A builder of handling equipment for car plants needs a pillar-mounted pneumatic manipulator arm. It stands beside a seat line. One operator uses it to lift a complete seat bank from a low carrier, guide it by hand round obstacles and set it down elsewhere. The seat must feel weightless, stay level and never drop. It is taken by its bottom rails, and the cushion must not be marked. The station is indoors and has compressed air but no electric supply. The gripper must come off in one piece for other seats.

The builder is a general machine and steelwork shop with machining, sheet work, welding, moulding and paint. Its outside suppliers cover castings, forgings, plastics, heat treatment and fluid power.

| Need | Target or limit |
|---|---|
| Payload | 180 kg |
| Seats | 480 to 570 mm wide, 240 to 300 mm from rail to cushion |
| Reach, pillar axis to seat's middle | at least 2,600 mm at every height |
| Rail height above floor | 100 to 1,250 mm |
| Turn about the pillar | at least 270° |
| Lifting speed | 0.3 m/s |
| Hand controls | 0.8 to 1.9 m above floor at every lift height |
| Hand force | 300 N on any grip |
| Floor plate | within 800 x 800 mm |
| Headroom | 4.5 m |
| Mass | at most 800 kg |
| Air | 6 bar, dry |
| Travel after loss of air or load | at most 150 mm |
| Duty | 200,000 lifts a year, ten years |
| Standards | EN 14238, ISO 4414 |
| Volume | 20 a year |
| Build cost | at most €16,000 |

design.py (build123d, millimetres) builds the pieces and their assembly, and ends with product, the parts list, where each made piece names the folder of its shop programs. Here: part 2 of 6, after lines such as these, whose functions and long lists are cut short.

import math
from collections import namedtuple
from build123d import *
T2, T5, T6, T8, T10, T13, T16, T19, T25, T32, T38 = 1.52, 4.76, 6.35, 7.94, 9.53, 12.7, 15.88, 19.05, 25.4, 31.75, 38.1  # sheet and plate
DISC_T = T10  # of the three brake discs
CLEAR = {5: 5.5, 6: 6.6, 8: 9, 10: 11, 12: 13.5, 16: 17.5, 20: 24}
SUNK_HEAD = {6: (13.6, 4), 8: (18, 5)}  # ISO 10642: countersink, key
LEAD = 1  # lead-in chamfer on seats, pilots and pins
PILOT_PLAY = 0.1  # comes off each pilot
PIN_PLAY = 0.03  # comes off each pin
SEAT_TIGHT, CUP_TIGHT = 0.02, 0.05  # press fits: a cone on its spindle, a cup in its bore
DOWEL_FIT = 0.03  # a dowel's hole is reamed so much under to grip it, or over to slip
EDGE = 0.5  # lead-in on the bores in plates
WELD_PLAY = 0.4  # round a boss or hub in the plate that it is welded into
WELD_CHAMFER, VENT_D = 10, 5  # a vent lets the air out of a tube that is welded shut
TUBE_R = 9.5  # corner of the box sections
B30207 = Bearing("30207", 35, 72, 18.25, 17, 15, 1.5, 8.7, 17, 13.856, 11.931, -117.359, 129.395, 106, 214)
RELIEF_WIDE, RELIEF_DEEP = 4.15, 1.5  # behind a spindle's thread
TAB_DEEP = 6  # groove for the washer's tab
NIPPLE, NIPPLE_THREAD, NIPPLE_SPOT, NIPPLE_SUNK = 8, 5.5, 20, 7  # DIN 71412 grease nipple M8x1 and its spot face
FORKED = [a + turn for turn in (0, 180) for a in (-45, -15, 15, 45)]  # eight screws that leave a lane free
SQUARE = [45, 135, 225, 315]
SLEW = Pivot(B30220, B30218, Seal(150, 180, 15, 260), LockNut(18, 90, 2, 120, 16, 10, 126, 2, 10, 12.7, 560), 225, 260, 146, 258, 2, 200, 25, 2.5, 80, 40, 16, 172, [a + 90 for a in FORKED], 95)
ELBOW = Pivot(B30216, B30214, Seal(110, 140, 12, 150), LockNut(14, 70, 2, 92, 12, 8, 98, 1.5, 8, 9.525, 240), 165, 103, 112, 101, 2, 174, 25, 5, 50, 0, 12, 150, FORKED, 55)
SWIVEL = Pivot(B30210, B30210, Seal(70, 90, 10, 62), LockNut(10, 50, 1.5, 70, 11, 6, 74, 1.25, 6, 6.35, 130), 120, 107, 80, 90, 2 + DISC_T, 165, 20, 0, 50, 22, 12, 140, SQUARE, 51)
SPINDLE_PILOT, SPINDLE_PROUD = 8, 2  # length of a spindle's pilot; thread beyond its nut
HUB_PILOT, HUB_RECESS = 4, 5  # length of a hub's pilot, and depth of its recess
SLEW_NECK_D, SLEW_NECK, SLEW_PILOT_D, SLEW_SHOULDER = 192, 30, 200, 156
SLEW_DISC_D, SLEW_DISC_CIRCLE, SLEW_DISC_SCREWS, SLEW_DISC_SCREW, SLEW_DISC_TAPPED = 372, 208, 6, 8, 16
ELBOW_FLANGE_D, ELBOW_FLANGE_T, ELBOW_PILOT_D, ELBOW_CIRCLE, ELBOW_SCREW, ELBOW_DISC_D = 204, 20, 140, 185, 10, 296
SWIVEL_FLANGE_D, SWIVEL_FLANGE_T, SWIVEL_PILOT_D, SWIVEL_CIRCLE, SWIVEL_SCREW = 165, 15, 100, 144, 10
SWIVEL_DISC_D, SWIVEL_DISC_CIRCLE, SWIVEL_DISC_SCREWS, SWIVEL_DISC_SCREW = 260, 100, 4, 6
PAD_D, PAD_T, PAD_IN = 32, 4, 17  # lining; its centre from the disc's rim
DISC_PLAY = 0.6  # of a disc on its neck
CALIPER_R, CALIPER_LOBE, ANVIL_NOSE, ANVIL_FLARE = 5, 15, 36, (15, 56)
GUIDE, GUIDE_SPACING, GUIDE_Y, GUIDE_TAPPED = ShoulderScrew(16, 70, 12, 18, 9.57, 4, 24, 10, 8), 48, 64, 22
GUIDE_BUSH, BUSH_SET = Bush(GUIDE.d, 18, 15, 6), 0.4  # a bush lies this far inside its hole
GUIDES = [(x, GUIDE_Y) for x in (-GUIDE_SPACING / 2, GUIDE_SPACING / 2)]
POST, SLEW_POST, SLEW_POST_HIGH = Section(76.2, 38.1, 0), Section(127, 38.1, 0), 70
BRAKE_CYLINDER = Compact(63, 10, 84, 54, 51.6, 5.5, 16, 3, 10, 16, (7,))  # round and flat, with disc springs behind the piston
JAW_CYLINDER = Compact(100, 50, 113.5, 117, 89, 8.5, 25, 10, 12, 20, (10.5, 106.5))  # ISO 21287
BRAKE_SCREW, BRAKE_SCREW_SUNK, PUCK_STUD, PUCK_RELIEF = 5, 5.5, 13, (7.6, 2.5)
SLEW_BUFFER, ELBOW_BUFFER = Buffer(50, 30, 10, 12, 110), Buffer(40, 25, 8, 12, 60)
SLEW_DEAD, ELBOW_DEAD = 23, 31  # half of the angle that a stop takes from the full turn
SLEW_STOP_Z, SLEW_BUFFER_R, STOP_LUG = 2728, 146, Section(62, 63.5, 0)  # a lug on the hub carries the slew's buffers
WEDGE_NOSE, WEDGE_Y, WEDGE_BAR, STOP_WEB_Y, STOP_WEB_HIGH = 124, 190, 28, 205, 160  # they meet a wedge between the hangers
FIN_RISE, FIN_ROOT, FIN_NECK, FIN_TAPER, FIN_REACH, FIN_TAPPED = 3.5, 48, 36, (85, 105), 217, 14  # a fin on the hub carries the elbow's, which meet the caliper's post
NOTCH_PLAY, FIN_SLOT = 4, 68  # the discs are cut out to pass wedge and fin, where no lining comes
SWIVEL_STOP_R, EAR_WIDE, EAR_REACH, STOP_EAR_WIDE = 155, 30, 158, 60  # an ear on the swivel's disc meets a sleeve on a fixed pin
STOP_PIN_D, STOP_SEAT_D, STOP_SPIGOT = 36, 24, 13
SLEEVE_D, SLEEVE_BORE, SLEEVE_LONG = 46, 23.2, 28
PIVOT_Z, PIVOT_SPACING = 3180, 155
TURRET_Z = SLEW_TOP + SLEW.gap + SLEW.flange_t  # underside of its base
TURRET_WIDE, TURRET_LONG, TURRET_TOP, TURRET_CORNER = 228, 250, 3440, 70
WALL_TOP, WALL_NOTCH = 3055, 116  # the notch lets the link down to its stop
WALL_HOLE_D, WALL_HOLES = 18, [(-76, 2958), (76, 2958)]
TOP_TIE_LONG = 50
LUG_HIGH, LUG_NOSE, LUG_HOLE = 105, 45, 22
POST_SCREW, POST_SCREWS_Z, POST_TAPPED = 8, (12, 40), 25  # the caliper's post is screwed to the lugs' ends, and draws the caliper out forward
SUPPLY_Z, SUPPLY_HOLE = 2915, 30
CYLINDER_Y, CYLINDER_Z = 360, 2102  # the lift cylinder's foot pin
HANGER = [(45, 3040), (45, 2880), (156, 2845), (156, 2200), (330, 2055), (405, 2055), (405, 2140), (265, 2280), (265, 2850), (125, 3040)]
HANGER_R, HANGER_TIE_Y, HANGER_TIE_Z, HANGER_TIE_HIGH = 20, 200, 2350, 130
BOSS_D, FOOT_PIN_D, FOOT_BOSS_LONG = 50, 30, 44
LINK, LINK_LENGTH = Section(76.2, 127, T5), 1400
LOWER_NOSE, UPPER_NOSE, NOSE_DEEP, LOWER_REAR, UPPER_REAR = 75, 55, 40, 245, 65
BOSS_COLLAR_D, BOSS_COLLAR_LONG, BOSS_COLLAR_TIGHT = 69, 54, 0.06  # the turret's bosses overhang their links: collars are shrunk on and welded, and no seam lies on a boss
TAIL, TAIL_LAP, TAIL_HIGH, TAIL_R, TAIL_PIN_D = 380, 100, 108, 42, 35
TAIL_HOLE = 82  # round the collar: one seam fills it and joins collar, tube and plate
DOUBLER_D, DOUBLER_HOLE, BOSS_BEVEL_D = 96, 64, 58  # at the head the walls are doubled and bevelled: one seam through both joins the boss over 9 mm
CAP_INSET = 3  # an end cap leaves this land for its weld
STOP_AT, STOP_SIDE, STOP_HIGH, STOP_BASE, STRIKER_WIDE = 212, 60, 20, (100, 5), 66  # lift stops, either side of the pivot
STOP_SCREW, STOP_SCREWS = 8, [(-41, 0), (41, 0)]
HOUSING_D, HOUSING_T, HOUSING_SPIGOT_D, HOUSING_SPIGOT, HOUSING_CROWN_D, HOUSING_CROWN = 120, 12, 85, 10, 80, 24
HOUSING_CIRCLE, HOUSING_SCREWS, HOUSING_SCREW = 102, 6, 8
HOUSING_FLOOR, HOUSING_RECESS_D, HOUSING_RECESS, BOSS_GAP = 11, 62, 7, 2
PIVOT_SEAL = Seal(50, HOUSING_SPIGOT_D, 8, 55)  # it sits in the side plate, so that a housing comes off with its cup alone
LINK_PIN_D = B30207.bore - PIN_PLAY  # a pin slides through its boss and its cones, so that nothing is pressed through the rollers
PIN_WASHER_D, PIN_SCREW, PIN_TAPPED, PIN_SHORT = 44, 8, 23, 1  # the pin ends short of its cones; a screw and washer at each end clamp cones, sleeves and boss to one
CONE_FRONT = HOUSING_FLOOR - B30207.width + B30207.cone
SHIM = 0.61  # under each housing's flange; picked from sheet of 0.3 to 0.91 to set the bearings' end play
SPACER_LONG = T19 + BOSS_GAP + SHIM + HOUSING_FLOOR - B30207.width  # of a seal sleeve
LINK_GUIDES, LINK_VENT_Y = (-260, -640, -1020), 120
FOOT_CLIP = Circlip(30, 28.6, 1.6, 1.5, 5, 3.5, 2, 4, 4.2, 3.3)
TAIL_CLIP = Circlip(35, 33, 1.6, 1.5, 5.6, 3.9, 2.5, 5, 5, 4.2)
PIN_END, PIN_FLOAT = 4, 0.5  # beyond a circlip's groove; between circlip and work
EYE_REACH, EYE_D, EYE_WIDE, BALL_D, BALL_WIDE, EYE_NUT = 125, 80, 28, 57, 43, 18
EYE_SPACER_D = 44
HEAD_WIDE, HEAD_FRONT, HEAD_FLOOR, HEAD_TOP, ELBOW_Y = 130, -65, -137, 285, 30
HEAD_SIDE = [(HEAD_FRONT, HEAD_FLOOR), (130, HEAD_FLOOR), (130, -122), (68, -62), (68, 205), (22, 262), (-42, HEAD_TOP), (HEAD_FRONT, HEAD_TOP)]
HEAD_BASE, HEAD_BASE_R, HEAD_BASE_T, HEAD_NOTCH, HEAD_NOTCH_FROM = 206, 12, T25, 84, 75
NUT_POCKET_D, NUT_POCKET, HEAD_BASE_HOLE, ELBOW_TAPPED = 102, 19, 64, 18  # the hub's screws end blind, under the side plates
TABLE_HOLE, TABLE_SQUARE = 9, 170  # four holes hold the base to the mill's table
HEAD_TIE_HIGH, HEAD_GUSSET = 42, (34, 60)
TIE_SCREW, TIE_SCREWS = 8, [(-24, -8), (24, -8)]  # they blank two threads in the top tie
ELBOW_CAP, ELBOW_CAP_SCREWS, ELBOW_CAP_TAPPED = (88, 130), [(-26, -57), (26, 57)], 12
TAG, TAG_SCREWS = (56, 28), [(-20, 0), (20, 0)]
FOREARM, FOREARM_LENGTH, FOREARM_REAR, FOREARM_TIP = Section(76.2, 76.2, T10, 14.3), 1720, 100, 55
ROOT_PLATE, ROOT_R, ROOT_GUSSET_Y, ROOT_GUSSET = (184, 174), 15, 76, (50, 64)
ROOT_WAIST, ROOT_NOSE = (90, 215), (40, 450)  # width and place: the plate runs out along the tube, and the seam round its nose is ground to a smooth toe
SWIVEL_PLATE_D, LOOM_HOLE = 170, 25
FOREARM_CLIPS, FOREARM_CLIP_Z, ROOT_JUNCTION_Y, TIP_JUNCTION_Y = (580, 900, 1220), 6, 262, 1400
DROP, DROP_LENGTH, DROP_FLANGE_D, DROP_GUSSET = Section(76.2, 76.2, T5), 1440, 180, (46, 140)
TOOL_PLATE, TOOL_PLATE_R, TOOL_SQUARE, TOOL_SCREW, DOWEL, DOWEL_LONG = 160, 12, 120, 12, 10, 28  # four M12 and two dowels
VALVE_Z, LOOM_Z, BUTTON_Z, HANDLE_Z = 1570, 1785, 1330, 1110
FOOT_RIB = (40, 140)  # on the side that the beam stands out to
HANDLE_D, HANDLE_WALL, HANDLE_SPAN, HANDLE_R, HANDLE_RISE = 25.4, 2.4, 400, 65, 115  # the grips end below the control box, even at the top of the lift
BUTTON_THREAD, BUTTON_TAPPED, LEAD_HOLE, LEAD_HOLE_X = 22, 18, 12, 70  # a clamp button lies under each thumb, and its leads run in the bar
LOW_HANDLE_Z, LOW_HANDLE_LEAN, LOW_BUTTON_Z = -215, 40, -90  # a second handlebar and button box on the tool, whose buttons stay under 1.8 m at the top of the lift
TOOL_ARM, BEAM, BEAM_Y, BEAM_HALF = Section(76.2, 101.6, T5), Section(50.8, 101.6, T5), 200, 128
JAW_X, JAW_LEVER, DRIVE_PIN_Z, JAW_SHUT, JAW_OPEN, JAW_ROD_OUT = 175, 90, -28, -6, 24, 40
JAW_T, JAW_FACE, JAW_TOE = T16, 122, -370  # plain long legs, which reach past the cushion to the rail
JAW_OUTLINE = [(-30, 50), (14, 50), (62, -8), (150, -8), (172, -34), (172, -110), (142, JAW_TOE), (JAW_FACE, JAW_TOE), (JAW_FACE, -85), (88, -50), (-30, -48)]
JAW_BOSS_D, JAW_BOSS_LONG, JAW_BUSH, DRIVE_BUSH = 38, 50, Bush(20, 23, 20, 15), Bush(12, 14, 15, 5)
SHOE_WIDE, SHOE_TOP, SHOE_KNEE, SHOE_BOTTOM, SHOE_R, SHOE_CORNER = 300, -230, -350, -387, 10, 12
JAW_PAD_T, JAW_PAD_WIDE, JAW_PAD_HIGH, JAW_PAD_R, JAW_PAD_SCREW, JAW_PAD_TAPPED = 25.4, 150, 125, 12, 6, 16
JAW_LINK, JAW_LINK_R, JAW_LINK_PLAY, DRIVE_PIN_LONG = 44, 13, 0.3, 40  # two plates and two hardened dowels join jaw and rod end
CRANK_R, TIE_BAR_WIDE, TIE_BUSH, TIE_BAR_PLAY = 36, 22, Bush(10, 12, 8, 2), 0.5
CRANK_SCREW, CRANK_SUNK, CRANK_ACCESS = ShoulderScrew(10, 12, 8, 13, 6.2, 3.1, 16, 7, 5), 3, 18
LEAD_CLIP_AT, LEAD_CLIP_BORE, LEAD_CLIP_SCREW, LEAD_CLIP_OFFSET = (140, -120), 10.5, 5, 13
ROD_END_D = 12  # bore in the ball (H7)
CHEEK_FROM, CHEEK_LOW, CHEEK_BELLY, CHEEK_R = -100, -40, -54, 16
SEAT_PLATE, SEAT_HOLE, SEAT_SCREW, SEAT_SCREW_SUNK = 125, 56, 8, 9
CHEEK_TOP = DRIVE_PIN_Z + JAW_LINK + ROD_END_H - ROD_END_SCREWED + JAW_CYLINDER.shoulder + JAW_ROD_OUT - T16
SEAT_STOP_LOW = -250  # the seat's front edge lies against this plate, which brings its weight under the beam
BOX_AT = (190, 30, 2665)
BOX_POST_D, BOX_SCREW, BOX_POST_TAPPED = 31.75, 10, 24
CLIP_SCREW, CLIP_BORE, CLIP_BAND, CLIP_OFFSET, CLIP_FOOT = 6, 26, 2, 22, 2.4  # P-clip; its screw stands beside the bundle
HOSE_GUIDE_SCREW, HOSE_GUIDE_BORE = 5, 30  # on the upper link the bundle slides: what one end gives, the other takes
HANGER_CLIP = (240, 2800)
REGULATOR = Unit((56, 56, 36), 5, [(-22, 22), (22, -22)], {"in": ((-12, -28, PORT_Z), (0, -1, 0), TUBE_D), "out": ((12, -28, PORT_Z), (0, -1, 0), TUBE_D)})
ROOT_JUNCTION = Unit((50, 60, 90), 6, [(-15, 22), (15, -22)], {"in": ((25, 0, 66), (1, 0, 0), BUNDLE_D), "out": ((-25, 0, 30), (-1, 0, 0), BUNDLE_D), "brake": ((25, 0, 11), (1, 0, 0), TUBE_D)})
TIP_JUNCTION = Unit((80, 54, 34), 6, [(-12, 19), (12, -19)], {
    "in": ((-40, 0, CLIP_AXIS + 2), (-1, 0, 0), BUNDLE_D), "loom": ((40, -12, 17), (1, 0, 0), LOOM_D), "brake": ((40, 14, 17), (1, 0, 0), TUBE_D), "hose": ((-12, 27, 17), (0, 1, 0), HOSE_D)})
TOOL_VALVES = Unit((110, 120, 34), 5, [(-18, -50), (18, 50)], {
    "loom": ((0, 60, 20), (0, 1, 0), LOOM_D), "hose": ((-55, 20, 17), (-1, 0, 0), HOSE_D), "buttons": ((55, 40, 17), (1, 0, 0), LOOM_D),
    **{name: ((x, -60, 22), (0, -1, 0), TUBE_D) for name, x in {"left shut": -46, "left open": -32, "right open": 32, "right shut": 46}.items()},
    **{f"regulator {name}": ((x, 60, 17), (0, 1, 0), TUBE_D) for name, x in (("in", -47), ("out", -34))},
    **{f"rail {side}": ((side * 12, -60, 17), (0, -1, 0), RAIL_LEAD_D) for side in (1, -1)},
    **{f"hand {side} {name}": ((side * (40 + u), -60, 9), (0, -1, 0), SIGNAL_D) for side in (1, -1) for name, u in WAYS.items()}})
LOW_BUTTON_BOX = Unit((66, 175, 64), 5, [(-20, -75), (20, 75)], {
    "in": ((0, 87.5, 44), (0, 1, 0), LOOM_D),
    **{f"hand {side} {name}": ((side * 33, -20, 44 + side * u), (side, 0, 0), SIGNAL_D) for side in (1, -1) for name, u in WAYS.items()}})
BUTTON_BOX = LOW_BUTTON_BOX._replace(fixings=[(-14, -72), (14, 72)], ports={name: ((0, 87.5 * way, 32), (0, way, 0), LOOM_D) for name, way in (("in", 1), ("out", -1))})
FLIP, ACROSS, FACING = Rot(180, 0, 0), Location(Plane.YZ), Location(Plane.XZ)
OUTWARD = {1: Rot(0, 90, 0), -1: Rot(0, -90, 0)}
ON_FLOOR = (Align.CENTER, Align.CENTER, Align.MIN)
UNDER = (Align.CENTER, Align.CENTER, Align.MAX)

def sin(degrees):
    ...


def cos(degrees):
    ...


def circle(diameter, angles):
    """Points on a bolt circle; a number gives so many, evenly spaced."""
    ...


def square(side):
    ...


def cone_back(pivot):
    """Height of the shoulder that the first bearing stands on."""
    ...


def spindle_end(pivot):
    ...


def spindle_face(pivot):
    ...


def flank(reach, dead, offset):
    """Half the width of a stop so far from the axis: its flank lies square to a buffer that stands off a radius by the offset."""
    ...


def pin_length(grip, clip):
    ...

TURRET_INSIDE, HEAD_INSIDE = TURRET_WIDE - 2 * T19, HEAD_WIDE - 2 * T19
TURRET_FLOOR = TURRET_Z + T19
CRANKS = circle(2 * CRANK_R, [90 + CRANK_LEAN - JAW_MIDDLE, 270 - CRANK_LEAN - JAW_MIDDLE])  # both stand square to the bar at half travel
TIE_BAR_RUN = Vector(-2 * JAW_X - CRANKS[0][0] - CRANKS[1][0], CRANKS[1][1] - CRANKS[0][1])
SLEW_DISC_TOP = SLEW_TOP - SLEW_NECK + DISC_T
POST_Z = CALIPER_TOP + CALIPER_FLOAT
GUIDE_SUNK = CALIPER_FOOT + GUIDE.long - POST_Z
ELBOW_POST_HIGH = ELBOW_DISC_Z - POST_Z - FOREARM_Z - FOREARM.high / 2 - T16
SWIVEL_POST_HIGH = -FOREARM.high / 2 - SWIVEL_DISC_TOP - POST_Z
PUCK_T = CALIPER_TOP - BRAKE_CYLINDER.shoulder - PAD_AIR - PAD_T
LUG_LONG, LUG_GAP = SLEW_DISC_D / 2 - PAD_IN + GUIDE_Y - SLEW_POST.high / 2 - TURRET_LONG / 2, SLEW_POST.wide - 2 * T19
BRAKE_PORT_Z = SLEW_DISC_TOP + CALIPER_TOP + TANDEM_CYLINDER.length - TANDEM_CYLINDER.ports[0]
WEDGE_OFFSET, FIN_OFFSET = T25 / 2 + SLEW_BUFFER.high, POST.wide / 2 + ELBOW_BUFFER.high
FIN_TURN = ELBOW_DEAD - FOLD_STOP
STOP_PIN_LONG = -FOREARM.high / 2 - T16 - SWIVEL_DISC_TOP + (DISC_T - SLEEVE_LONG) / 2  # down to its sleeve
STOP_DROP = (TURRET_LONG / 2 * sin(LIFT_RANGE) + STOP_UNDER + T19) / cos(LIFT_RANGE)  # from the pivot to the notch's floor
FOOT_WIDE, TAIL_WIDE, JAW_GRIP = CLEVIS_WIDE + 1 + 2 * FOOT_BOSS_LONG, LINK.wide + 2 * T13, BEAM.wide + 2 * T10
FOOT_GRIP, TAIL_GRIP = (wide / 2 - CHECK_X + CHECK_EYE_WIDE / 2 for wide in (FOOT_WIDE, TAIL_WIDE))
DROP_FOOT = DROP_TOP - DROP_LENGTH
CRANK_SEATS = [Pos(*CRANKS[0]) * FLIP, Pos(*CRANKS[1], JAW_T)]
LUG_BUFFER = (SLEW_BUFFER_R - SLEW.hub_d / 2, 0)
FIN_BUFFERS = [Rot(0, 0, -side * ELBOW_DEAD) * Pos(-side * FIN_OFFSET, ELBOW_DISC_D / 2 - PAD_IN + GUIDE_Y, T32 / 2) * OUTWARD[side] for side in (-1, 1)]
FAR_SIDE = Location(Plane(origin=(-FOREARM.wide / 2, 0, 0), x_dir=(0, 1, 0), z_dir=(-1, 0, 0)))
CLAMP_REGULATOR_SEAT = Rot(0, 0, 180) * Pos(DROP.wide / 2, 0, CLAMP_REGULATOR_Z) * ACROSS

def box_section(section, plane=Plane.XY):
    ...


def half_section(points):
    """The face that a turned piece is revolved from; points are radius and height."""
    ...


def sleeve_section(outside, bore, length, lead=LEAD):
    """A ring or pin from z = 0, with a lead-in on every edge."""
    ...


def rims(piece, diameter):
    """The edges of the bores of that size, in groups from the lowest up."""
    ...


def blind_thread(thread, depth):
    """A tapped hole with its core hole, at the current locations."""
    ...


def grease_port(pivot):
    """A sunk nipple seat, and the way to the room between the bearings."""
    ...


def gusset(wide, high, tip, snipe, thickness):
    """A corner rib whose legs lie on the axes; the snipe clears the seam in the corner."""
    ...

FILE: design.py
# ---- Hubs and spindles ----
def hub_bores(pivot):
    """The inside of a hub from its far end to its sealed end: two cup seats with a shoulder between."""
    near, far, shoulder = (d / 2 for d in (pivot.near.od - CUP_TIGHT, pivot.far.od - CUP_TIGHT, pivot.shoulder_d))
    near_seat, far_seat = cone_back(pivot) + pivot.near.width, pivot.far_back - pivot.far.width
    return [(far + LEAD, pivot.hub_length), (far, pivot.hub_length - LEAD), (far, far_seat), (shoulder, far_seat), (shoulder, near_seat), (near, near_seat), (near, LEAD), (near + LEAD, 0)]


def slew_hub_section():
    neck, body, pilot, end = SLEW_NECK_D / 2, SLEW.hub_d / 2, (SLEW_PILOT_D - PILOT_PLAY) / 2, SLEW.hub_length
    return [(neck - LEAD, 0), (neck, LEAD), (neck, SLEW_NECK), (body, SLEW_NECK), (body, SLEW_SHOULDER), (pilot, SLEW_SHOULDER), (pilot, end - LEAD), (pilot - LEAD, end), *hub_bores(SLEW)]


def flanged_hub_section(pivot, flange_d, flange_t, pilot_d):
    body, flange, pilot, end = pivot.hub_d / 2, flange_d / 2, (pilot_d - PILOT_PLAY) / 2, pivot.hub_length
    face = end - HUB_PILOT
    return [(body - LEAD, 0), (body, LEAD), (body, face - flange_t), (flange - LEAD, face - flange_t), (flange, face - flange_t + LEAD), (flange, face - LEAD), (flange - LEAD, face),
            (pilot, face), (pilot, end - LEAD), (pilot - LEAD, end), *hub_bores(pivot)]


def elbow_hub_section():
    return flanged_hub_section(ELBOW, ELBOW_FLANGE_D, ELBOW_FLANGE_T, ELBOW_PILOT_D)


def swivel_hub_section():
    return flanged_hub_section(SWIVEL, SWIVEL_FLANGE_D, SWIVEL_FLANGE_T, SWIVEL_PILOT_D)


def make_slew_hub():
    with BuildPart() as hub:
        revolve(half_section(slew_hub_section()), Axis.Z)
        with Locations(*[Pos(x, y, SLEW_NECK) * FLIP for x, y in circle(SLEW_DISC_CIRCLE, SLEW_DISC_SCREWS)]):
            blind_thread(SLEW_DISC_SCREW, SLEW_DISC_TAPPED)
        grease_port(SLEW)
    return hub.part


def make_elbow_hub():
    with BuildPart() as hub:
        revolve(half_section(elbow_hub_section()), Axis.Z)
        with Locations(*circle(ELBOW_CIRCLE, FORKED)):
            Hole(CLEAR[ELBOW_SCREW] / 2)
        grease_port(ELBOW)
    return hub.part


def make_swivel_hub():
    with BuildPart() as hub:
        revolve(half_section(swivel_hub_section()), Axis.Z)
        with Locations(*circle(SWIVEL_CIRCLE, SQUARE)):
            Hole(SWIVEL_SCREW / 2)
        grease_port(SWIVEL)
    return hub.part


def spindle_section(pivot):
    """Pilot, flange, seal land, bearing seats and the nut's thread."""
    pilot, flange, land, thread, bore = (d / 2 for d in (pivot.pilot_d - PILOT_PLAY, pivot.flange_d, pivot.seal.shaft, pivot.nut.thread, pivot.bore))
    near, far = ((b.bore + SEAT_TIGHT) / 2 for b in (pivot.near, pivot.far))
    face, back, end, relief = spindle_face(pivot), cone_back(pivot), spindle_end(pivot), relief_from(pivot)
    step = [(near, back + pivot.near.width), (far, back + pivot.near.width + 10)] if near > far else []
    foot = face - SPINDLE_PILOT
    inside = [(bore + LEAD, end), (bore, end - LEAD), (bore, foot + LEAD), (bore + LEAD, foot)] if bore else [(0, end), (0, foot)]  # a hose twists in the bore
    return [(pilot - LEAD, foot), (pilot, foot + LEAD), (pilot, face), (flange - LEAD, face), (flange, face + LEAD), (flange, -pivot.gap - LEAD), (flange - LEAD, -pivot.gap),
            (land, -pivot.gap), (land, back - 3), (land - 1.5, back), (near, back), *step, (far, relief + 1), (thread, relief + 2), (thread, end - 1.5), (thread - 1.5, end), *inside]


def spindle_fillets(pivot):
    """Diameter, height and radius of the inside corners that carry the arm's moment: under the first cone, and at the flange."""
    corners = [(pivot.near.bore + SEAT_TIGHT, cone_back(pivot), pivot.near.corner), (pivot.seal.shaft, -pivot.gap, pivot.root_r)]
    return [corner for corner in corners if corner[2]]


def relief_from(pivot):
    return pivot.far_back + 1 - RELIEF_WIDE


def spindle(pivot):
    """From bar that is bought quenched and tempered, 42CrMo4 +QT."""
    radius, groove = pivot.nut.thread / 2, pivot.nut.groove
    with BuildPart() as shaft:
        revolve(half_section(spindle_section(pivot)), Axis.Z)
        for diameter, _, corner in spindle_fillets(pivot):
            fillet(rims(shaft, diameter)[0], corner)
        with BuildSketch(Plane.XZ):
            with Locations((radius - RELIEF_DEEP, relief_from(pivot))):
                Rectangle(2 * RELIEF_DEEP, RELIEF_WIDE, align=Align.MIN)
        revolve(axis=Axis.Z, mode=Mode.SUBTRACT)
        with BuildSketch(Plane.XY.offset(pivot.far_back - 1)):  # groove for the washer's tab
            with Locations((radius - TAB_DEEP + groove, 0)):
                SlotOverall(2 * groove, groove)
        extrude(amount=2 * pivot.nut.high, mode=Mode.SUBTRACT)
        with Locations(*circle(pivot.circle, pivot.angles)):
            Hole(pivot.screw / 2)
    return shaft.part


def make_slew_spindle():
    return spindle(SLEW)


def make_elbow_spindle():
    return spindle(ELBOW)


def make_swivel_spindle():
    with BuildPart() as shaft:
        add(spindle(SWIVEL))
        with Locations(*circle(SWIVEL_DISC_CIRCLE, SWIVEL_DISC_SCREWS)):
            Hole(SWIVEL_DISC_SCREW / 2)
    return shaft.part


# ---- Brakes ----
def brake_disc(outside, inside, screws, hole):
    with BuildPart() as disc:
        with BuildSketch():
            Circle(outside / 2)
            Circle((inside + DISC_PLAY) / 2, mode=Mode.SUBTRACT)
        extrude(amount=DISC_T)
        with Locations(*screws):
            Hole(hole / 2)
    return disc.part


def both_sides(points):
    """An outline that is symmetric about y, from its right half."""
    return [*points, *[(-x, y) for x, y in reversed(points)]]


def wedge_flank(play=0):
    return [(flank(y, SLEW_DEAD, WEDGE_OFFSET) + play, y) for y in (WEDGE_NOSE - play, WEDGE_Y)]


def make_slew_disc():
    with BuildPart() as disc:
        add(brake_disc(SLEW_DISC_D, SLEW_NECK_D, circle(SLEW_DISC_CIRCLE, SLEW_DISC_SCREWS), CLEAR[SLEW_DISC_SCREW]))
        with BuildSketch():
            Polygon(*both_sides(wedge_flank(NOTCH_PLAY)), align=None)
        extrude(amount=DISC_T, mode=Mode.SUBTRACT)
    return disc.part


def make_elbow_disc():
    with BuildPart() as disc:
        add(brake_disc(ELBOW_DISC_D, ELBOW.hub_d, circle(ELBOW_CIRCLE, FORKED), CLEAR[ELBOW_SCREW]))
        with BuildSketch():
            Rectangle(FIN_SLOT, ELBOW_DISC_D, rotation=FIN_TURN, align=(Align.CENTER, Align.MIN))
        extrude(amount=DISC_T, mode=Mode.SUBTRACT)
    return disc.part


def make_swivel_disc():
    screws = circle(SWIVEL_DISC_CIRCLE, SWIVEL_DISC_SCREWS)
    with BuildPart() as disc:
        add(brake_disc(SWIVEL_DISC_D, SWIVEL.seal.shaft, screws, CLEAR[SWIVEL_DISC_SCREW]))
        with BuildSketch():
            with Locations((EAR_REACH, 0)):
                RectangleRounded(2 * EAR_WIDE, EAR_WIDE, 3, align=(Align.MAX, Align.CENTER))
        extrude(amount=DISC_T)
        with Locations(*[(x, y, DISC_T) for x, y in screws]):
            CounterSinkHole(CLEAR[SWIVEL_DISC_SCREW] / 2, SUNK_HEAD[SWIVEL_DISC_SCREW][0] / 2, DISC_T, counter_sink_angle=90)
    return disc.part


def make_caliper_plate():
    with BuildPart() as plate:
        with BuildSketch() as outline:
            with Locations((0, GUIDE_Y + CALIPER_LOBE)):
                Rectangle(GUIDE_SPACING + 2 * CALIPER_LOBE, GUIDE_Y + CALIPER_LOBE, align=(Align.CENTER, Align.MAX))
            fillet(outline.vertices().group_by(Axis.Y)[-1], CALIPER_LOBE)
            Circle(BRAKE_CYLINDER.side / 2)
        extrude(amount=T16)
        Hole(PAD_D / 2)  # guides the puck
        chamfer([edge for face in rims(plate, PAD_D) for edge in face], EDGE)
        with Locations(*square(BRAKE_CYLINDER.spacing)):
            Hole(BRAKE_SCREW / 2)
        with Locations(*GUIDES):
            Hole(GUIDE_BUSH.od / 2)
    return plate.part


def make_caliper_spacer():
    with BuildPart() as spacer:
        with BuildSketch():
            with Locations((0, GUIDE_Y)):
                SlotCenterToCenter(GUIDE_SPACING, 2 * CALIPER_LOBE)
        extrude(amount=T25)
        with Locations(*GUIDES):
            Hole(GUIDE_BUSH.od / 2)
    return spacer.part


def make_caliper_anvil():
    nose, half = ANVIL_NOSE / 2, GUIDE_SPACING / 2 + CALIPER_LOBE
    with BuildPart() as anvil:
        with BuildSketch() as outline:
            Polygon(*both_sides([(nose, -nose), *zip((nose, half), ANVIL_FLARE), (half, GUIDE_Y + CALIPER_LOBE)]), align=None)
            fillet(outline.vertices().group_by(Axis.Y)[-1], CALIPER_LOBE)
            fillet(outline.vertices().group_by(Axis.Y)[0], CALIPER_R)
        extrude(amount=T13)
        with Locations(*GUIDES):
            Hole(GUIDE_BUSH.od / 2)
    return anvil.part


def puck_section():
    r, stud = (PAD_D - PILOT_PLAY) / 2, BRAKE_CYLINDER.thread / 2
    return [(r - 0.5, 0), (r, 0.5), (r, PUCK_T - 0.5), (r - 0.5, PUCK_T), (stud, PUCK_T), (stud, PUCK_T + PUCK_STUD - LEAD), (stud - LEAD, PUCK_T + PUCK_STUD), (0, PUCK_T + PUCK_STUD), (0, 0)]


def make_brake_puck():
    with BuildPart() as puck:
        revolve(half_section(puck_section()), Axis.Z)
        with BuildSketch(Plane.XZ):  # thread relief
            with Locations((PUCK_RELIEF[0] / 2, PUCK_T)):
                Rectangle(BRAKE_CYLINDER.thread / 2, PUCK_RELIEF[1], align=Align.MIN)
        revolve(axis=Axis.Z, mode=Mode.SUBTRACT)
    return puck.part


def caliper_post(section, height):
    """The guides' shoulders sit in it, so that their threads carry no shear."""
    with BuildPart() as post:
        with Locations((0, GUIDE_Y)):
            Box(section.wide, section.high, height, align=ON_FLOOR)
        with Locations(*[Pos(x, y) * FLIP for x, y in GUIDES]):
            Hole(GUIDE.d / 2, GUIDE_SUNK)
            blind_thread(GUIDE.thread, GUIDE_SUNK + GUIDE_TAPPED)
    return post.part


POST_HOLES = [Pos(side * (LUG_GAP + T19) / 2, GUIDE_Y + SLEW_POST.high / 2, TURRET_Z + z - SLEW_DISC_TOP - POST_Z) * Rot(-90, 0, 0) for side in (1, -1) for z in POST_SCREWS_Z]


def make_slew_post():
    with BuildPart() as post:
        add(caliper_post(SLEW_POST, SLEW_POST_HIGH))
        with Locations(*POST_HOLES):
            Hole(CLEAR[POST_SCREW] / 2)
    return post.part


def make_elbow_post():
    return caliper_post(POST, ELBOW_POST_HIGH)


def make_swivel_post():
    return caliper_post(POST, SWIVEL_POST_HIGH)


# ---- End stops ----
def make_stop_lug():
    with BuildPart() as lug:
        Box(STOP_LUG.wide, STOP_LUG.high, T25, align=(Align.MIN, Align.CENTER, Align.MIN))
        with Locations(LUG_BUFFER):
            Hole(SLEW_BUFFER.thread / 2)
    return lug.part


def make_stop_wedge():
    with BuildPart() as wedge:
        with BuildSketch() as outline:
            Polygon(*both_sides([*wedge_flank(), (TURRET_WIDE / 2, WEDGE_Y), (TURRET_WIDE / 2, WEDGE_Y + WEDGE_BAR)]), align=None)
            fillet([v for v in outline.vertices() if v.Y > WEDGE_NOSE + 1 and abs(v.X) < TURRET_WIDE / 2 - 1], 8)
        extrude(amount=T38)
    return wedge.part


def make_stop_web():
    """Takes the wedge's blow up to the turret."""
    with BuildPart() as plate:
        Box(TURRET_WIDE, STOP_WEB_HIGH, T10, align=(Align.CENTER, Align.MIN, Align.MIN))
    return plate.part


def make_stop_fin():
    """Its neck leaves room for the brake cylinder."""
    root, neck = FIN_ROOT / 2, FIN_NECK / 2
    flare = (neck * cos(ELBOW_DEAD) + FIN_OFFSET) / sin(ELBOW_DEAD)
    with BuildPart() as fin:
        with BuildSketch() as outline:
            Polygon(*both_sides([(root, 0), *zip((root, neck), FIN_TAPER), (neck, flare), (flank(FIN_REACH, ELBOW_DEAD, FIN_OFFSET), FIN_REACH)]), align=None)
            fillet([v for v in outline.vertices() if abs(v.X) < neck + 1], 30)
            Circle(ELBOW.hub_d / 2, mode=Mode.SUBTRACT)
        extrude(amount=T32)
        with Locations(*FIN_BUFFERS):
            blind_thread(ELBOW_BUFFER.thread, FIN_TAPPED)
    return fin.part


def stop_pin_section():
    """The shoulder stands on z = 0; the spigot ends short of the plate's far face, and a weld fills the rest."""
    spigot, pin, seat, top = (STOP_SEAT_D - WELD_PLAY) / 2, STOP_PIN_D / 2, STOP_SEAT_D / 2, STOP_PIN_LONG + SLEEVE_LONG
    return [(spigot - LEAD, -STOP_SPIGOT), (spigot, LEAD - STOP_SPIGOT), (spigot, 0), (pin, 0), (pin, STOP_PIN_LONG), (seat, STOP_PIN_LONG), (seat, top - LEAD), (seat - LEAD, top), (0, top), (0, -STOP_SPIGOT)]


def make_stop_pin():
    return sleeve(stop_pin_section())


# ---- Turret ----
def mounting_holes(pivot):
    """The pilot bore and the screw holes for a spindle's flange."""
    Hole(pivot.pilot_d / 2)
    with Locations(*circle(pivot.circle, pivot.angles)):
        Hole(CLEAR[pivot.screw] / 2)


def housing_screws(height):
    return [(x, height + z + y) for z in (0, PIVOT_SPACING) for x, y in circle(HOUSING_CIRCLE, HOUSING_SCREWS)]


def housing_centres(height):
    return [(0, height), (0, height + PIVOT_SPACING)]


def housing_seats(plate, height):
    """Bores and threads for two bearing housings, the lower at that height."""
    with Locations(*housing_centres(height)):
        Hole(HOUSING_SPIGOT_D / 2)
    chamfer([edge for face in rims(plate, HOUSING_SPIGOT_D) for edge in face], EDGE)
    with Locations(*housing_screws(height)):
        Hole(HOUSING_SCREW / 2)


def make_turret_base():
    with BuildPart() as plate:
        Box(TURRET_WIDE, TURRET_LONG, T19, align=ON_FLOOR)
        mounting_holes(SLEW)
        chamfer(rims(plate, SLEW.pilot_d)[0], EDGE)
    return plate.part


def make_turret_side():
    with BuildPart() as plate:
        with BuildSketch() as outline:
            Rectangle(TURRET_LONG, TURRET_TOP - TURRET_FLOOR, align=(Align.CENTER, Align.MIN))
            fillet(outline.vertices().group_by(Axis.Y)[-1].sort_by(Axis.X)[-1], TURRET_CORNER)
            fillet(outline.vertices().group_by(Axis.Y)[-1].sort_by(Axis.X)[0], 15)
            with Locations((0, SUPPLY_Z - TURRET_FLOOR)):
                Circle(SUPPLY_HOLE / 2, mode=Mode.SUBTRACT)
        extrude(amount=T19)
        housing_seats(plate, PIVOT_Z - TURRET_FLOOR)
    return plate.part


def make_turret_wall():
    with BuildPart() as plate:
        with BuildSketch() as outline:
            Rectangle(TURRET_INSIDE, WALL_TOP - TURRET_FLOOR, align=(Align.CENTER, Align.MIN))
            with Locations((0, PIVOT_Z - STOP_DROP - TURRET_FLOOR)):
                Rectangle(WALL_NOTCH, WALL_NOTCH, align=(Align.CENTER, Align.MIN), mode=Mode.SUBTRACT)
            with Locations(*[(x, z - TURRET_FLOOR) for x, z in WALL_HOLES]):
                Circle(WALL_HOLE_D / 2, mode=Mode.SUBTRACT)
        extrude(amount=T13)
    return plate.part


def make_stop_landing():
    """Lies in a wall's notch, square to the link that comes down on it."""
    with BuildPart() as plate:
        Box(WALL_NOTCH - WELD_PLAY, STOP_SIDE, T19, align=ON_FLOOR)
        with Locations(*STOP_SCREWS):
            Hole(STOP_SCREW / 2)
    return plate.part


def make_turret_tie():
    with BuildPart() as plate:
        Box(TURRET_INSIDE, TOP_TIE_LONG, T13, align=ON_FLOOR)
        with Locations((CLIP_OFFSET, 0)):
            Hole(CLIP_SCREW / 2)
    return plate.part


LUG_THREADS = [Pos(-LUG_LONG, z, T19 / 2) * OUTWARD[-1] for z in POST_SCREWS_Z]


def make_caliper_lug():
    with BuildPart() as lug:
        with BuildSketch() as outline:
            Polygon((0, 0), (0, LUG_HIGH), (-LUG_NOSE, LUG_HIGH), (-LUG_LONG, LUG_NOSE + 15), (-LUG_LONG, 0), align=None)
            fillet([v for v in outline.vertices() if v.X < 0 < v.Y], 20)
            with Locations((TURRET_LONG / 2 - SLEW_DISC_D / 2 + PAD_IN, BRAKE_PORT_Z - TURRET_Z)):
                Circle(LUG_HOLE / 2, mode=Mode.SUBTRACT)  # for the brake's fitting
        extrude(amount=T19)
        with Locations(*LUG_THREADS):
            blind_thread(POST_SCREW, POST_TAPPED)
    return lug.part


HANGER_CLIP_SCREW = (HANGER_CLIP[0] - CLIP_OFFSET - CYLINDER_Y, HANGER_CLIP[1] - CYLINDER_Z)


def make_hanger():
    with BuildPart() as plate:
        with BuildSketch() as outline:
            Polygon(*[(y - CYLINDER_Y, z - CYLINDER_Z) for y, z in HANGER], align=None)
            fillet(outline.vertices(), HANGER_R)
            Circle(BOSS_D / 2, mode=Mode.SUBTRACT)
        extrude(amount=T10)
        with Locations(HANGER_CLIP_SCREW):
            Hole(CLIP_SCREW / 2)
    return plate.part


def make_hanger_tie():
    with BuildPart() as plate:
        Box(TURRET_WIDE, HANGER_TIE_HIGH, T10, align=ON_FLOOR)
    return plate.part


def sleeve(section):
    with BuildPart() as piece:
        revolve(half_section(section), Axis.Z)
    return piece.part


def foot_boss_section():
    return sleeve_section(BOSS_D - WELD_PLAY, FOOT_PIN_D, FOOT_BOSS_LONG)


def make_foot_boss():
    return sleeve(foot_boss_section())


LONG_POST, SHORT_POST = BOX_AT[0] - TURRET_WIDE / 2, BOX_AT[0] - TURRET_WIDE / 2 - T10


def box_post(length):
    with BuildPart() as post:
        Cylinder(BOX_POST_D / 2, length, align=UNDER)
        blind_thread(BOX_SCREW, BOX_POST_TAPPED)
    return post.part


def make_long_box_post():
    return box_post(LONG_POST)


def make_short_box_post():
    return box_post(SHORT_POST)


# ---- Links and their pivots ----
LINK_BOSS_HOLES = [Pos(LINK.wide / 2, y, 0) * OUTWARD[1] for y in (0, -LINK_LENGTH)]

LINK_BEVELS = [Pos(side * LINK.wide / 2, -LINK_LENGTH, 0) * OUTWARD[side] for side in (1, -1)]
LINK_VENT = Pos(0, LINK_VENT_Y, -LINK.high / 2) * FLIP
LINK_GUIDE_HOLES = [Pos(CLIP_OFFSET, y, LINK.high / 2) for y in LINK_GUIDES]


def make_lower_link():
    with BuildPart() as link:
        extrude(box_section(LINK, Plane.XZ.offset(-LOWER_REAR)), LOWER_REAR + LINK_LENGTH + LOWER_NOSE)
        with Locations(*LINK_BOSS_HOLES):
            Hole(BOSS_D / 2)
        with Locations(*LINK_BEVELS):
            CounterSinkHole(BOSS_D / 2, BOSS_BEVEL_D / 2, LINK.wall, counter_sink_angle=90)
        with Locations(LINK_VENT):
            Hole(VENT_D / 2, 2 * LINK.wall)
    return link.part


def make_upper_link():
    with BuildPart() as link:
        extrude(box_section(LINK, Plane.XZ.offset(-UPPER_REAR)), UPPER_REAR + LINK_LENGTH + UPPER_NOSE)
        with Locations(*LINK_BOSS_HOLES):
            Hole(BOSS_D / 2)
        with Locations(*LINK_BEVELS):
            CounterSinkHole(BOSS_D / 2, BOSS_BEVEL_D / 2, LINK.wall, counter_sink_angle=90)
        with Locations(*LINK_GUIDE_HOLES):
            Hole(HOSE_GUIDE_SCREW / 2, 2 * LINK.wall)
    return link.part


def make_link_doubler():
    return make_ring(DOUBLER_D, DOUBLER_HOLE, T5)


def make_link_nose():
    with BuildPart() as nose:
        with BuildSketch():
            with BuildLine():
                Polyline((-5, -LINK.high / 2), (0, -LINK.high / 2), (0, LINK.high / 2), (-5, LINK.high / 2))
                ThreePointArc((-5, LINK.high / 2), (-NOSE_DEEP, 0), (-5, -LINK.high / 2))
            make_face()
        extrude(amount=LINK.wide)
    return nose.part


def end_cap(section):
    with BuildPart() as cap:
        with BuildSketch():
            RectangleRounded(section.wide - 2 * CAP_INSET, section.high - 2 * CAP_INSET, section.corner - CAP_INSET)
        extrude(amount=T5)
    return cap.part


def make_link_cap():
    return end_cap(LINK)


def make_tail_plate():
    with BuildPart() as plate:
        with BuildSketch() as outline:
            Polygon((-TAIL_LAP, -TAIL_HIGH / 2), (LOWER_REAR, -TAIL_HIGH / 2), (TAIL, -TAIL_R), (TAIL, TAIL_R), (LOWER_REAR, TAIL_HIGH / 2), (-TAIL_LAP, TAIL_HIGH / 2), align=None)
            fillet(outline.vertices().group_by(Axis.X)[0], 30)
            with Locations((TAIL, 0)):
                Circle(TAIL_R)
            Circle(TAIL_HOLE / 2, mode=Mode.SUBTRACT)
        extrude(amount=T13)
        with Locations((TAIL, 0)):
            Hole(TAIL_PIN_D / 2)
    return plate.part


def boss_length(outside):
    return outside - 2 * (T19 + BOSS_GAP)


def link_boss_section(outside):
    return sleeve_section(BOSS_D - WELD_PLAY, B30207.bore, boss_length(outside))


def boss_collar_section():
    return sleeve_section(BOSS_COLLAR_D, BOSS_D - WELD_PLAY - BOSS_COLLAR_TIGHT, BOSS_COLLAR_LONG)


def make_boss_collar():
    return sleeve(boss_collar_section())


def make_turret_boss():
    return sleeve(link_boss_section(TURRET_WIDE))


def make_head_boss():
    return sleeve(link_boss_section(HEAD_WIDE))


def pivot_pin_length(outside):
    return outside + 2 * (SHIM + CONE_FRONT - PIN_SHORT)


def pivot_pin_section(outside):
    return sleeve_section(LINK_PIN_D, 0, pivot_pin_length(outside))


def pivot_pin_ends(outside):
    return [FLIP, Pos(0, 0, pivot_pin_length(outside))]


def pivot_pin(outside):
    with BuildPart() as pin:
        revolve(half_section(pivot_pin_section(outside)), Axis.Z)
        with Locations(*pivot_pin_ends(outside)):
            blind_thread(PIN_SCREW, PIN_TAPPED)
    return pin.part


def make_turret_pin():
    return pivot_pin(TURRET_WIDE)


def make_head_pin():
    return pivot_pin(HEAD_WIDE)


def make_pin_washer():
    with BuildPart() as washer:
        Cylinder(PIN_WASHER_D / 2, T6, align=ON_FLOOR)
        with Locations((0, 0, T6)):
            CounterSinkHole(CLEAR[PIN_SCREW] / 2, SUNK_HEAD[PIN_SCREW][0] / 2, T6, counter_sink_angle=90)
    return washer.part


def seal_sleeve_section():
    return sleeve_section(PIVOT_SEAL.shaft, B30207.bore + 0.2, SPACER_LONG)


def make_seal_sleeve():
    return sleeve(seal_sleeve_section())


def housing_section():
    spigot, flange, crown, cup, recess = (d / 2 for d in (HOUSING_SPIGOT_D - PILOT_PLAY / 2, HOUSING_D, HOUSING_CROWN_D, B30207.od - CUP_TIGHT, HOUSING_RECESS_D))
    return [(spigot - LEAD, -HOUSING_SPIGOT), (spigot, LEAD - HOUSING_SPIGOT), (spigot, 0), (flange - LEAD, 0), (flange, LEAD), (flange, HOUSING_T - LEAD), (flange - LEAD, HOUSING_T),
            (crown, HOUSING_T), (crown, HOUSING_CROWN - 3), (crown - 3, HOUSING_CROWN), (0, HOUSING_CROWN), (0, HOUSING_FLOOR + HOUSING_RECESS), (recess, HOUSING_FLOOR + HOUSING_RECESS),
            (recess, HOUSING_FLOOR), (cup, HOUSING_FLOOR), (cup, LEAD - HOUSING_SPIGOT), (cup + LEAD, -HOUSING_SPIGOT)]


def make_bearing_housing():
    with BuildPart() as housing:
        revolve(half_section(housing_section()), Axis.Z)
        with Locations(*circle(HOUSING_CIRCLE, HOUSING_SCREWS)):
            Hole(CLEAR[HOUSING_SCREW] / 2)
        Hole(NIPPLE / 2)
    return housing.part


def make_housing_shim():
    with BuildPart() as shim:
        with BuildSketch():
            Circle(HOUSING_D / 2)
            Circle((HOUSING_SPIGOT_D + DISC_PLAY) / 2, mode=Mode.SUBTRACT)
            with Locations(*circle(HOUSING_CIRCLE, HOUSING_SCREWS)):
                Circle(CLEAR[HOUSING_SCREW] / 2, mode=Mode.SUBTRACT)
        extrude(amount=SHIM)
    return shim.part


def make_stop_striker():
    """Spreads a lift stop's force to the link's side walls."""
    with BuildPart() as plate:
        with BuildSketch():
            RectangleRounded(STRIKER_WIDE, STOP_SIDE, 4)
        extrude(amount=T10)
    return plate.part


def clip_pin_section(grip, clip):
    return sleeve_section(clip.shaft - PIN_PLAY, 0, pin_length(grip, clip))


def clip_pin(grip, clip):
    """A pin with a DIN 471 groove at each end."""
    with BuildPart() as pin:
        revolve(half_section(clip_pin_section(grip, clip)), Axis.Z)
        with BuildSketch(Plane.XZ):
            with Locations((clip.groove / 2, PIN_END), (clip.groove / 2, pin_length(grip, clip) - PIN_END - clip.wide)):
                Rectangle(clip.shaft / 2, clip.wide, align=Align.MIN)
        revolve(axis=Axis.Z, mode=Mode.SUBTRACT)
    return pin.part


def make_foot_pin():
    return clip_pin(FOOT_GRIP, FOOT_CLIP)


def make_tail_pin():
    return clip_pin(TAIL_GRIP, TAIL_CLIP)


EYE_SPACER_LONG = (LINK.wide - BALL_WIDE) / 2 - PIN_FLOAT


def eye_spacer_section():
    return sleeve_section(EYE_SPACER_D, TAIL_PIN_D + 0.5, EYE_SPACER_LONG, 0.5)


def make_eye_spacer():
    return sleeve(eye_spacer_section())


def check_spacer_section():
    return sleeve_section(EYE_SPACER_D, TAIL_PIN_D + 0.5, (FOOT_WIDE - TAIL_WIDE) / 2, 0.5)


def make_check_spacer():
    return sleeve(check_spacer_section())


# ---- Elbow head ----
def make_head_side():
    with BuildPart() as plate:
        with BuildSketch() as outline:
            Polygon(*HEAD_SIDE, align=None)
            fillet([v for v in outline.vertices() if v.X > 0 and v.Y > HEAD_SIDE[2][1]], 30)
        extrude(amount=T19)
        housing_seats(plate, 0)
    return plate.part


def make_head_base():
    with BuildPart() as plate:
        with BuildSketch():
            RectangleRounded(HEAD_BASE, HEAD_BASE, HEAD_BASE_R)
            with Locations((0, HEAD_NOTCH_FROM)):  # lets the link rise
                RectangleRounded(HEAD_NOTCH, HEAD_NOTCH, 10, align=(Align.CENTER, Align.MIN), mode=Mode.SUBTRACT)
            Circle(HEAD_BASE_HOLE / 2, mode=Mode.SUBTRACT)
        extrude(amount=HEAD_BASE_T)
        Cylinder(NUT_POCKET_D / 2, NUT_POCKET, align=ON_FLOOR, mode=Mode.SUBTRACT)
        Cylinder(ELBOW_PILOT_D / 2, HUB_RECESS, align=ON_FLOOR, mode=Mode.SUBTRACT)
        chamfer(rims(plate, ELBOW_PILOT_D)[0], EDGE)
        with Locations(*[Pos(x, y) * FLIP for x, y in circle(ELBOW_CIRCLE, FORKED)]):
            blind_thread(ELBOW_SCREW, ELBOW_TAPPED)
        with Locations(*[(x, y, HEAD_BASE_T) for x, y in ELBOW_CAP_SCREWS]):
            blind_thread(CLIP_SCREW, ELBOW_CAP_TAPPED)
        with Locations(*square(TABLE_SQUARE)):
            Hole(TABLE_HOLE / 2)
    return plate.part


def make_head_gusset():
    return gusset(*HEAD_GUSSET, 10, 8, T10)


HEAD_CLIP_HOLE, HEAD_CLIP_TAPPED = Pos(CLIP_OFFSET, HEAD_TIE_HIGH / 2, T19 / 2) * Rot(-90, 0, 0), 12


def make_head_top_tie():
    with BuildPart() as tie:
        Box(HEAD_INSIDE, HEAD_TIE_HIGH, T19, align=ON_FLOOR)
        with Locations(HEAD_CLIP_HOLE):
            blind_thread(CLIP_SCREW, HEAD_CLIP_TAPPED)
        with Locations(*TIE_SCREWS):
            Hole(TIE_SCREW / 2)
    return tie.part


def make_head_foot_tie():
    with BuildPart() as tie:
        Box(HEAD_INSIDE, HEAD_TIE_HIGH, T19, align=ON_FLOOR)
        with Locations(*TAG_SCREWS):
            Hole(CLIP_SCREW / 2)
    return tie.part


def screwed_sheet(size, screws, thickness):
    with BuildPart() as sheet:
        with BuildSketch():
            RectangleRounded(*size, 4)
            with Locations(*screws):
                Circle(CLEAR[CLIP_SCREW] / 2, mode=Mode.SUBTRACT)
        extrude(amount=thickness)
    return sheet.part


def make_elbow_cap():
    return screwed_sheet(ELBOW_CAP, ELBOW_CAP_SCREWS, T2)


def make_rating_plate():
    return screwed_sheet(TAG, TAG_SCREWS, T2)


# ---- Forearm ----
FOREARM_HOLES = [
    *[FAR_SIDE * Pos(y, CLIP_OFFSET - FOREARM_CLIP_Z) for y in FOREARM_CLIPS],
    *[FAR_SIDE * Pos(TIP_JUNCTION_Y + x, y) for x, y in TIP_JUNCTION.fixings]]
JUNCTION_HOLES = [(x, ROOT_JUNCTION_Y + y) for x, y in ROOT_JUNCTION.fixings]


def make_forearm():
    with BuildPart() as tube:
        extrude(box_section(FOREARM, Plane.XZ.offset(-FOREARM_LENGTH - FOREARM_TIP)), FOREARM_REAR + FOREARM_LENGTH + FOREARM_TIP)
        with Locations((0, FOREARM_LENGTH)):
            Hole(LOOM_HOLE / 2)
        with Locations(*FOREARM_HOLES):
            Hole(CLIP_SCREW / 2, 2 * FOREARM.wall)
    return tube.part


def make_forearm_cap():
    return end_cap(FOREARM)


def make_root_plate():
    half, long = (size / 2 for size in ROOT_PLATE)
    with BuildPart() as plate:
        with BuildSketch() as outline:
            Polygon(*both_sides([(half, -long), (half, long), *[(wide / 2, y) for wide, y in (ROOT_WAIST, ROOT_NOSE)]]), align=None)
            fillet(outline.vertices(), ROOT_R)
        extrude(amount=T16)
        mounting_holes(ELBOW)
        chamfer(rims(plate, ELBOW.pilot_d)[-1], EDGE)
        with Locations(*JUNCTION_HOLES):
            Hole(ROOT_JUNCTION.screw / 2)
    return plate.part


def make_root_gusset():
    return gusset(*ROOT_GUSSET, 10, 10, T10)


def make_swivel_plate():
    with BuildPart() as plate:
        with BuildSketch():
            Circle(SWIVEL_PLATE_D / 2)
            with Locations((-SWIVEL_STOP_R / 2, 0)):
                SlotCenterToCenter(SWIVEL_STOP_R, STOP_EAR_WIDE)
            with Locations((-SWIVEL_STOP_R, 0)):
                Circle(STOP_SEAT_D / 2, mode=Mode.SUBTRACT)
        extrude(amount=T16)
        Cylinder(SWIVEL_PILOT_D / 2, HUB_RECESS, align=ON_FLOOR, mode=Mode.SUBTRACT)
        chamfer(rims(plate, SWIVEL_PILOT_D)[0], EDGE)
        Hole(LOOM_HOLE / 2)
        with Locations(*circle(SWIVEL_CIRCLE, SQUARE)):
            Hole(CLEAR[SWIVEL_SCREW] / 2)
    return plate.part


# ---- Drop tube ----
TOOL_DOWELS = [(-TOOL_SQUARE / 2, 0), (TOOL_SQUARE / 2, 0)]
DROP_LOOM_HOLE = Pos(0, -DROP.high / 2, LOOM_Z - DROP_FOOT) * FACING
DROP_HOLES = [
    *[Pos(0, -DROP.high / 2, VALVE_Z - DROP_FOOT) * FACING * Pos(*p) for p in TOOL_VALVES.fixings],
    *[Pos(DROP.wide / 2, 0, BUTTON_Z - DROP_FOOT) * ACROSS * Pos(*p) for p in BUTTON_BOX.fixings],
    *[Pos(0, 0, -DROP_FOOT) * CLAMP_REGULATOR_SEAT * Pos(*p) for p in REGULATOR.fixings]]


def make_drop_flange():
    with BuildPart() as plate:
        Cylinder(DROP_FLANGE_D / 2, T16, align=ON_FLOOR)
        mounting_holes(SWIVEL)
        chamfer(rims(plate, SWIVEL.pilot_d)[-1], EDGE)
    return plate.part


def make_drop_tube():
    with BuildPart() as tube:
        extrude(box_section(DROP), DROP_LENGTH)
        with Locations(DROP_LOOM_HOLE):
            Hole(LOOM_HOLE / 2, 2 * DROP.wall)
        with Locations(*DROP_HOLES):
            Hole(TOOL_VALVES.screw / 2, 2 * DROP.wall)
    return tube.part


def make_drop_gusset():
    return gusset(*DROP_GUSSET, 20, 8, T10)


def make_foot_rib():
    return gusset(*FOOT_RIB, 8, 8, T10)


def tool_flange(hole, dowel_hole):
    with BuildPart() as plate:
        with BuildSketch():
            RectangleRounded(TOOL_PLATE, TOOL_PLATE, TOOL_PLATE_R)
        extrude(amount=T16)
        with Locations(*square(TOOL_SQUARE)):
            Hole(hole / 2)
        with Locations(*TOOL_DOWELS):
            Hole(dowel_hole / 2)
    return plate.part


def make_foot_plate():
    return tool_flange(CLEAR[TOOL_SCREW], DOWEL + DOWEL_FIT)


def make_tool_plate():
    return tool_flange(TOOL_SCREW, DOWEL - DOWEL_FIT)


LEAD_HOLES = [Pos(side * LEAD_HOLE_X, 0, HANDLE_D / 2) for side in (1, -1)]


def make_handlebar():
    half, top = HANDLE_SPAN / 2, HANDLE_R + HANDLE_RISE
    with BuildPart() as bar:
        with BuildLine(Plane.XZ) as path:
            FilletPolyline((-half, top), (-half, 0), (half, 0), (half, top), radius=HANDLE_R)
        with BuildSketch(Plane(origin=(-half, 0, top))):
            Circle(HANDLE_D / 2)
            Circle(HANDLE_D / 2 - HANDLE_WALL, mode=Mode.SUBTRACT)
        sweep(path=path.line)
        with Locations((-half, 0, top), (half, 0, top)):
            Hole(BUTTON_THREAD / 2, BUTTON_TAPPED)
        with Locations(*LEAD_HOLES):
            Hole(LEAD_HOLE / 2, HANDLE_D / 2)
    return bar.part


# ---- Seat gripper ----
TOOL_ARM_LONG = TOOL_PLATE / 2 + BEAM_Y - BEAM.wide / 2
TOOL_ARM_VENT = Pos(0, -TOOL_ARM_LONG / 2, -TOOL_ARM.high / 2) * FLIP
JAW_PAD_Y = SHOE_TOP - JAW_PAD_HIGH / 2
SEAT_STOP_HOLES = [(x, LOW_BUTTON_Z + y) for x, y in LOW_BUTTON_BOX.fixings]


def make_tool_arm():
    with BuildPart() as tube:
        extrude(box_section(TOOL_ARM, Plane.XZ), TOOL_ARM_LONG)
        with Locations(TOOL_ARM_VENT):
            Hole(VENT_D / 2, 2 * TOOL_ARM.wall)
    return tube.part


def make_seat_stop():
    """Closes the tool arm, and carries the low handlebar and button box."""
    top = TOOL_ARM.high / 2 - CAP_INSET
    with BuildPart() as plate:
        with BuildSketch():
            with Locations((0, top)):
                RectangleRounded(TOOL_ARM.wide - 2 * CAP_INSET, top - SEAT_STOP_LOW, TUBE_R - CAP_INSET, align=(Align.CENTER, Align.MAX))
        extrude(amount=T10)
        with Locations(*SEAT_STOP_HOLES):
            Hole(LOW_BUTTON_BOX.screw / 2)
    return plate.part


def make_beam():
    with BuildPart() as tube:
        extrude(box_section(BEAM, Plane.YZ), BEAM_HALF, both=True)
    return tube.part


def make_cheek():
    inner, outer = (JAW_LEVER + side * (SEAT_PLATE / 2 + 8) for side in (-1, 1))
    beam_end = BEAM_HALF - JAW_X
    belly = [(beam_end, CHEEK_LOW), (beam_end + CHEEK_LOW - CHEEK_BELLY, CHEEK_BELLY), (30, CHEEK_BELLY)]
    with BuildPart() as plate:
        with BuildSketch() as outline:
            Polygon((CHEEK_FROM, CHEEK_LOW), *belly, (outer, CHEEK_TOP / 2), (outer, CHEEK_TOP), (inner, CHEEK_TOP), (CHEEK_FROM, -CHEEK_LOW), align=None)
            fillet(outline.vertices(), CHEEK_R)
            with Locations(*CRANKS):
                Circle(CRANK_ACCESS / 2, mode=Mode.SUBTRACT)  # a crank screw goes in through one of them
        extrude(amount=T10)
        Hole(JAW_BUSH.bore / 2)
    return plate.part


def make_cylinder_seat():
    with BuildPart() as plate:
        with BuildSketch():
            RectangleRounded(SEAT_PLATE, SEAT_PLATE, 12)
            Circle(SEAT_HOLE / 2, mode=Mode.SUBTRACT)
        extrude(amount=T16)
        with Locations(*square(JAW_CYLINDER.spacing)):
            Hole(SEAT_SCREW / 2)
    return plate.part


JAW_LINK_HOLES = [(0, 0), (0, JAW_LINK)]


def make_jaw_link():
    with BuildPart() as link:
        with BuildSketch():
            with Locations((0, JAW_LINK / 2)):
                SlotCenterToCenter(JAW_LINK, 2 * JAW_LINK_R, rotation=90)
        extrude(amount=T10)
        with Locations(*JAW_LINK_HOLES):
            Hole((ROD_END_D - DOWEL_FIT) / 2)
    return link.part


TIE_BAR_HOLES = [(0, 0), (TIE_BAR_RUN.length, 0)]
LEAD_CLIP_HOLE = (LEAD_CLIP_AT[0] + LEAD_CLIP_OFFSET, LEAD_CLIP_AT[1])


def make_tie_bar():
    with BuildPart() as bar:
        with BuildSketch():
            with Locations((TIE_BAR_RUN.length / 2, 0)):
                SlotCenterToCenter(TIE_BAR_RUN.length, TIE_BAR_WIDE)
        extrude(amount=T8)
        with Locations(*TIE_BAR_HOLES):
            Hole(TIE_BUSH.od / 2)
    return bar.part


def make_jaw():
    """The cylinder pushes its arm down, and the leg closes on the seat. It has both cranks, and serves either side."""
    with BuildPart() as jaw:
        with BuildSketch() as outline:
            Polygon(*JAW_OUTLINE, align=None)
            fillet([v for v in outline.vertices() if (v.X, v.Y) != (JAW_FACE, JAW_TOE)], 12)
            Circle((JAW_BOSS_D + WELD_PLAY) / 2, mode=Mode.SUBTRACT)
        extrude(amount=JAW_T)
        with Locations((JAW_LEVER, DRIVE_PIN_Z)):
            Hole(DRIVE_BUSH.od / 2)
        with Locations(*CRANK_SEATS):
            CounterBoreHole(CRANK_SCREW.thread / 2, CRANK_SCREW.d / 2, CRANK_SUNK)
        with Locations(LEAD_CLIP_HOLE):
            Hole(LEAD_CLIP_SCREW / 2)
    return jaw.part


def jaw_boss_section():
    return sleeve_section(JAW_BOSS_D, JAW_BUSH.od, JAW_BOSS_LONG, 0.5)


def make_jaw_boss():
    return sleeve(jaw_boss_section())
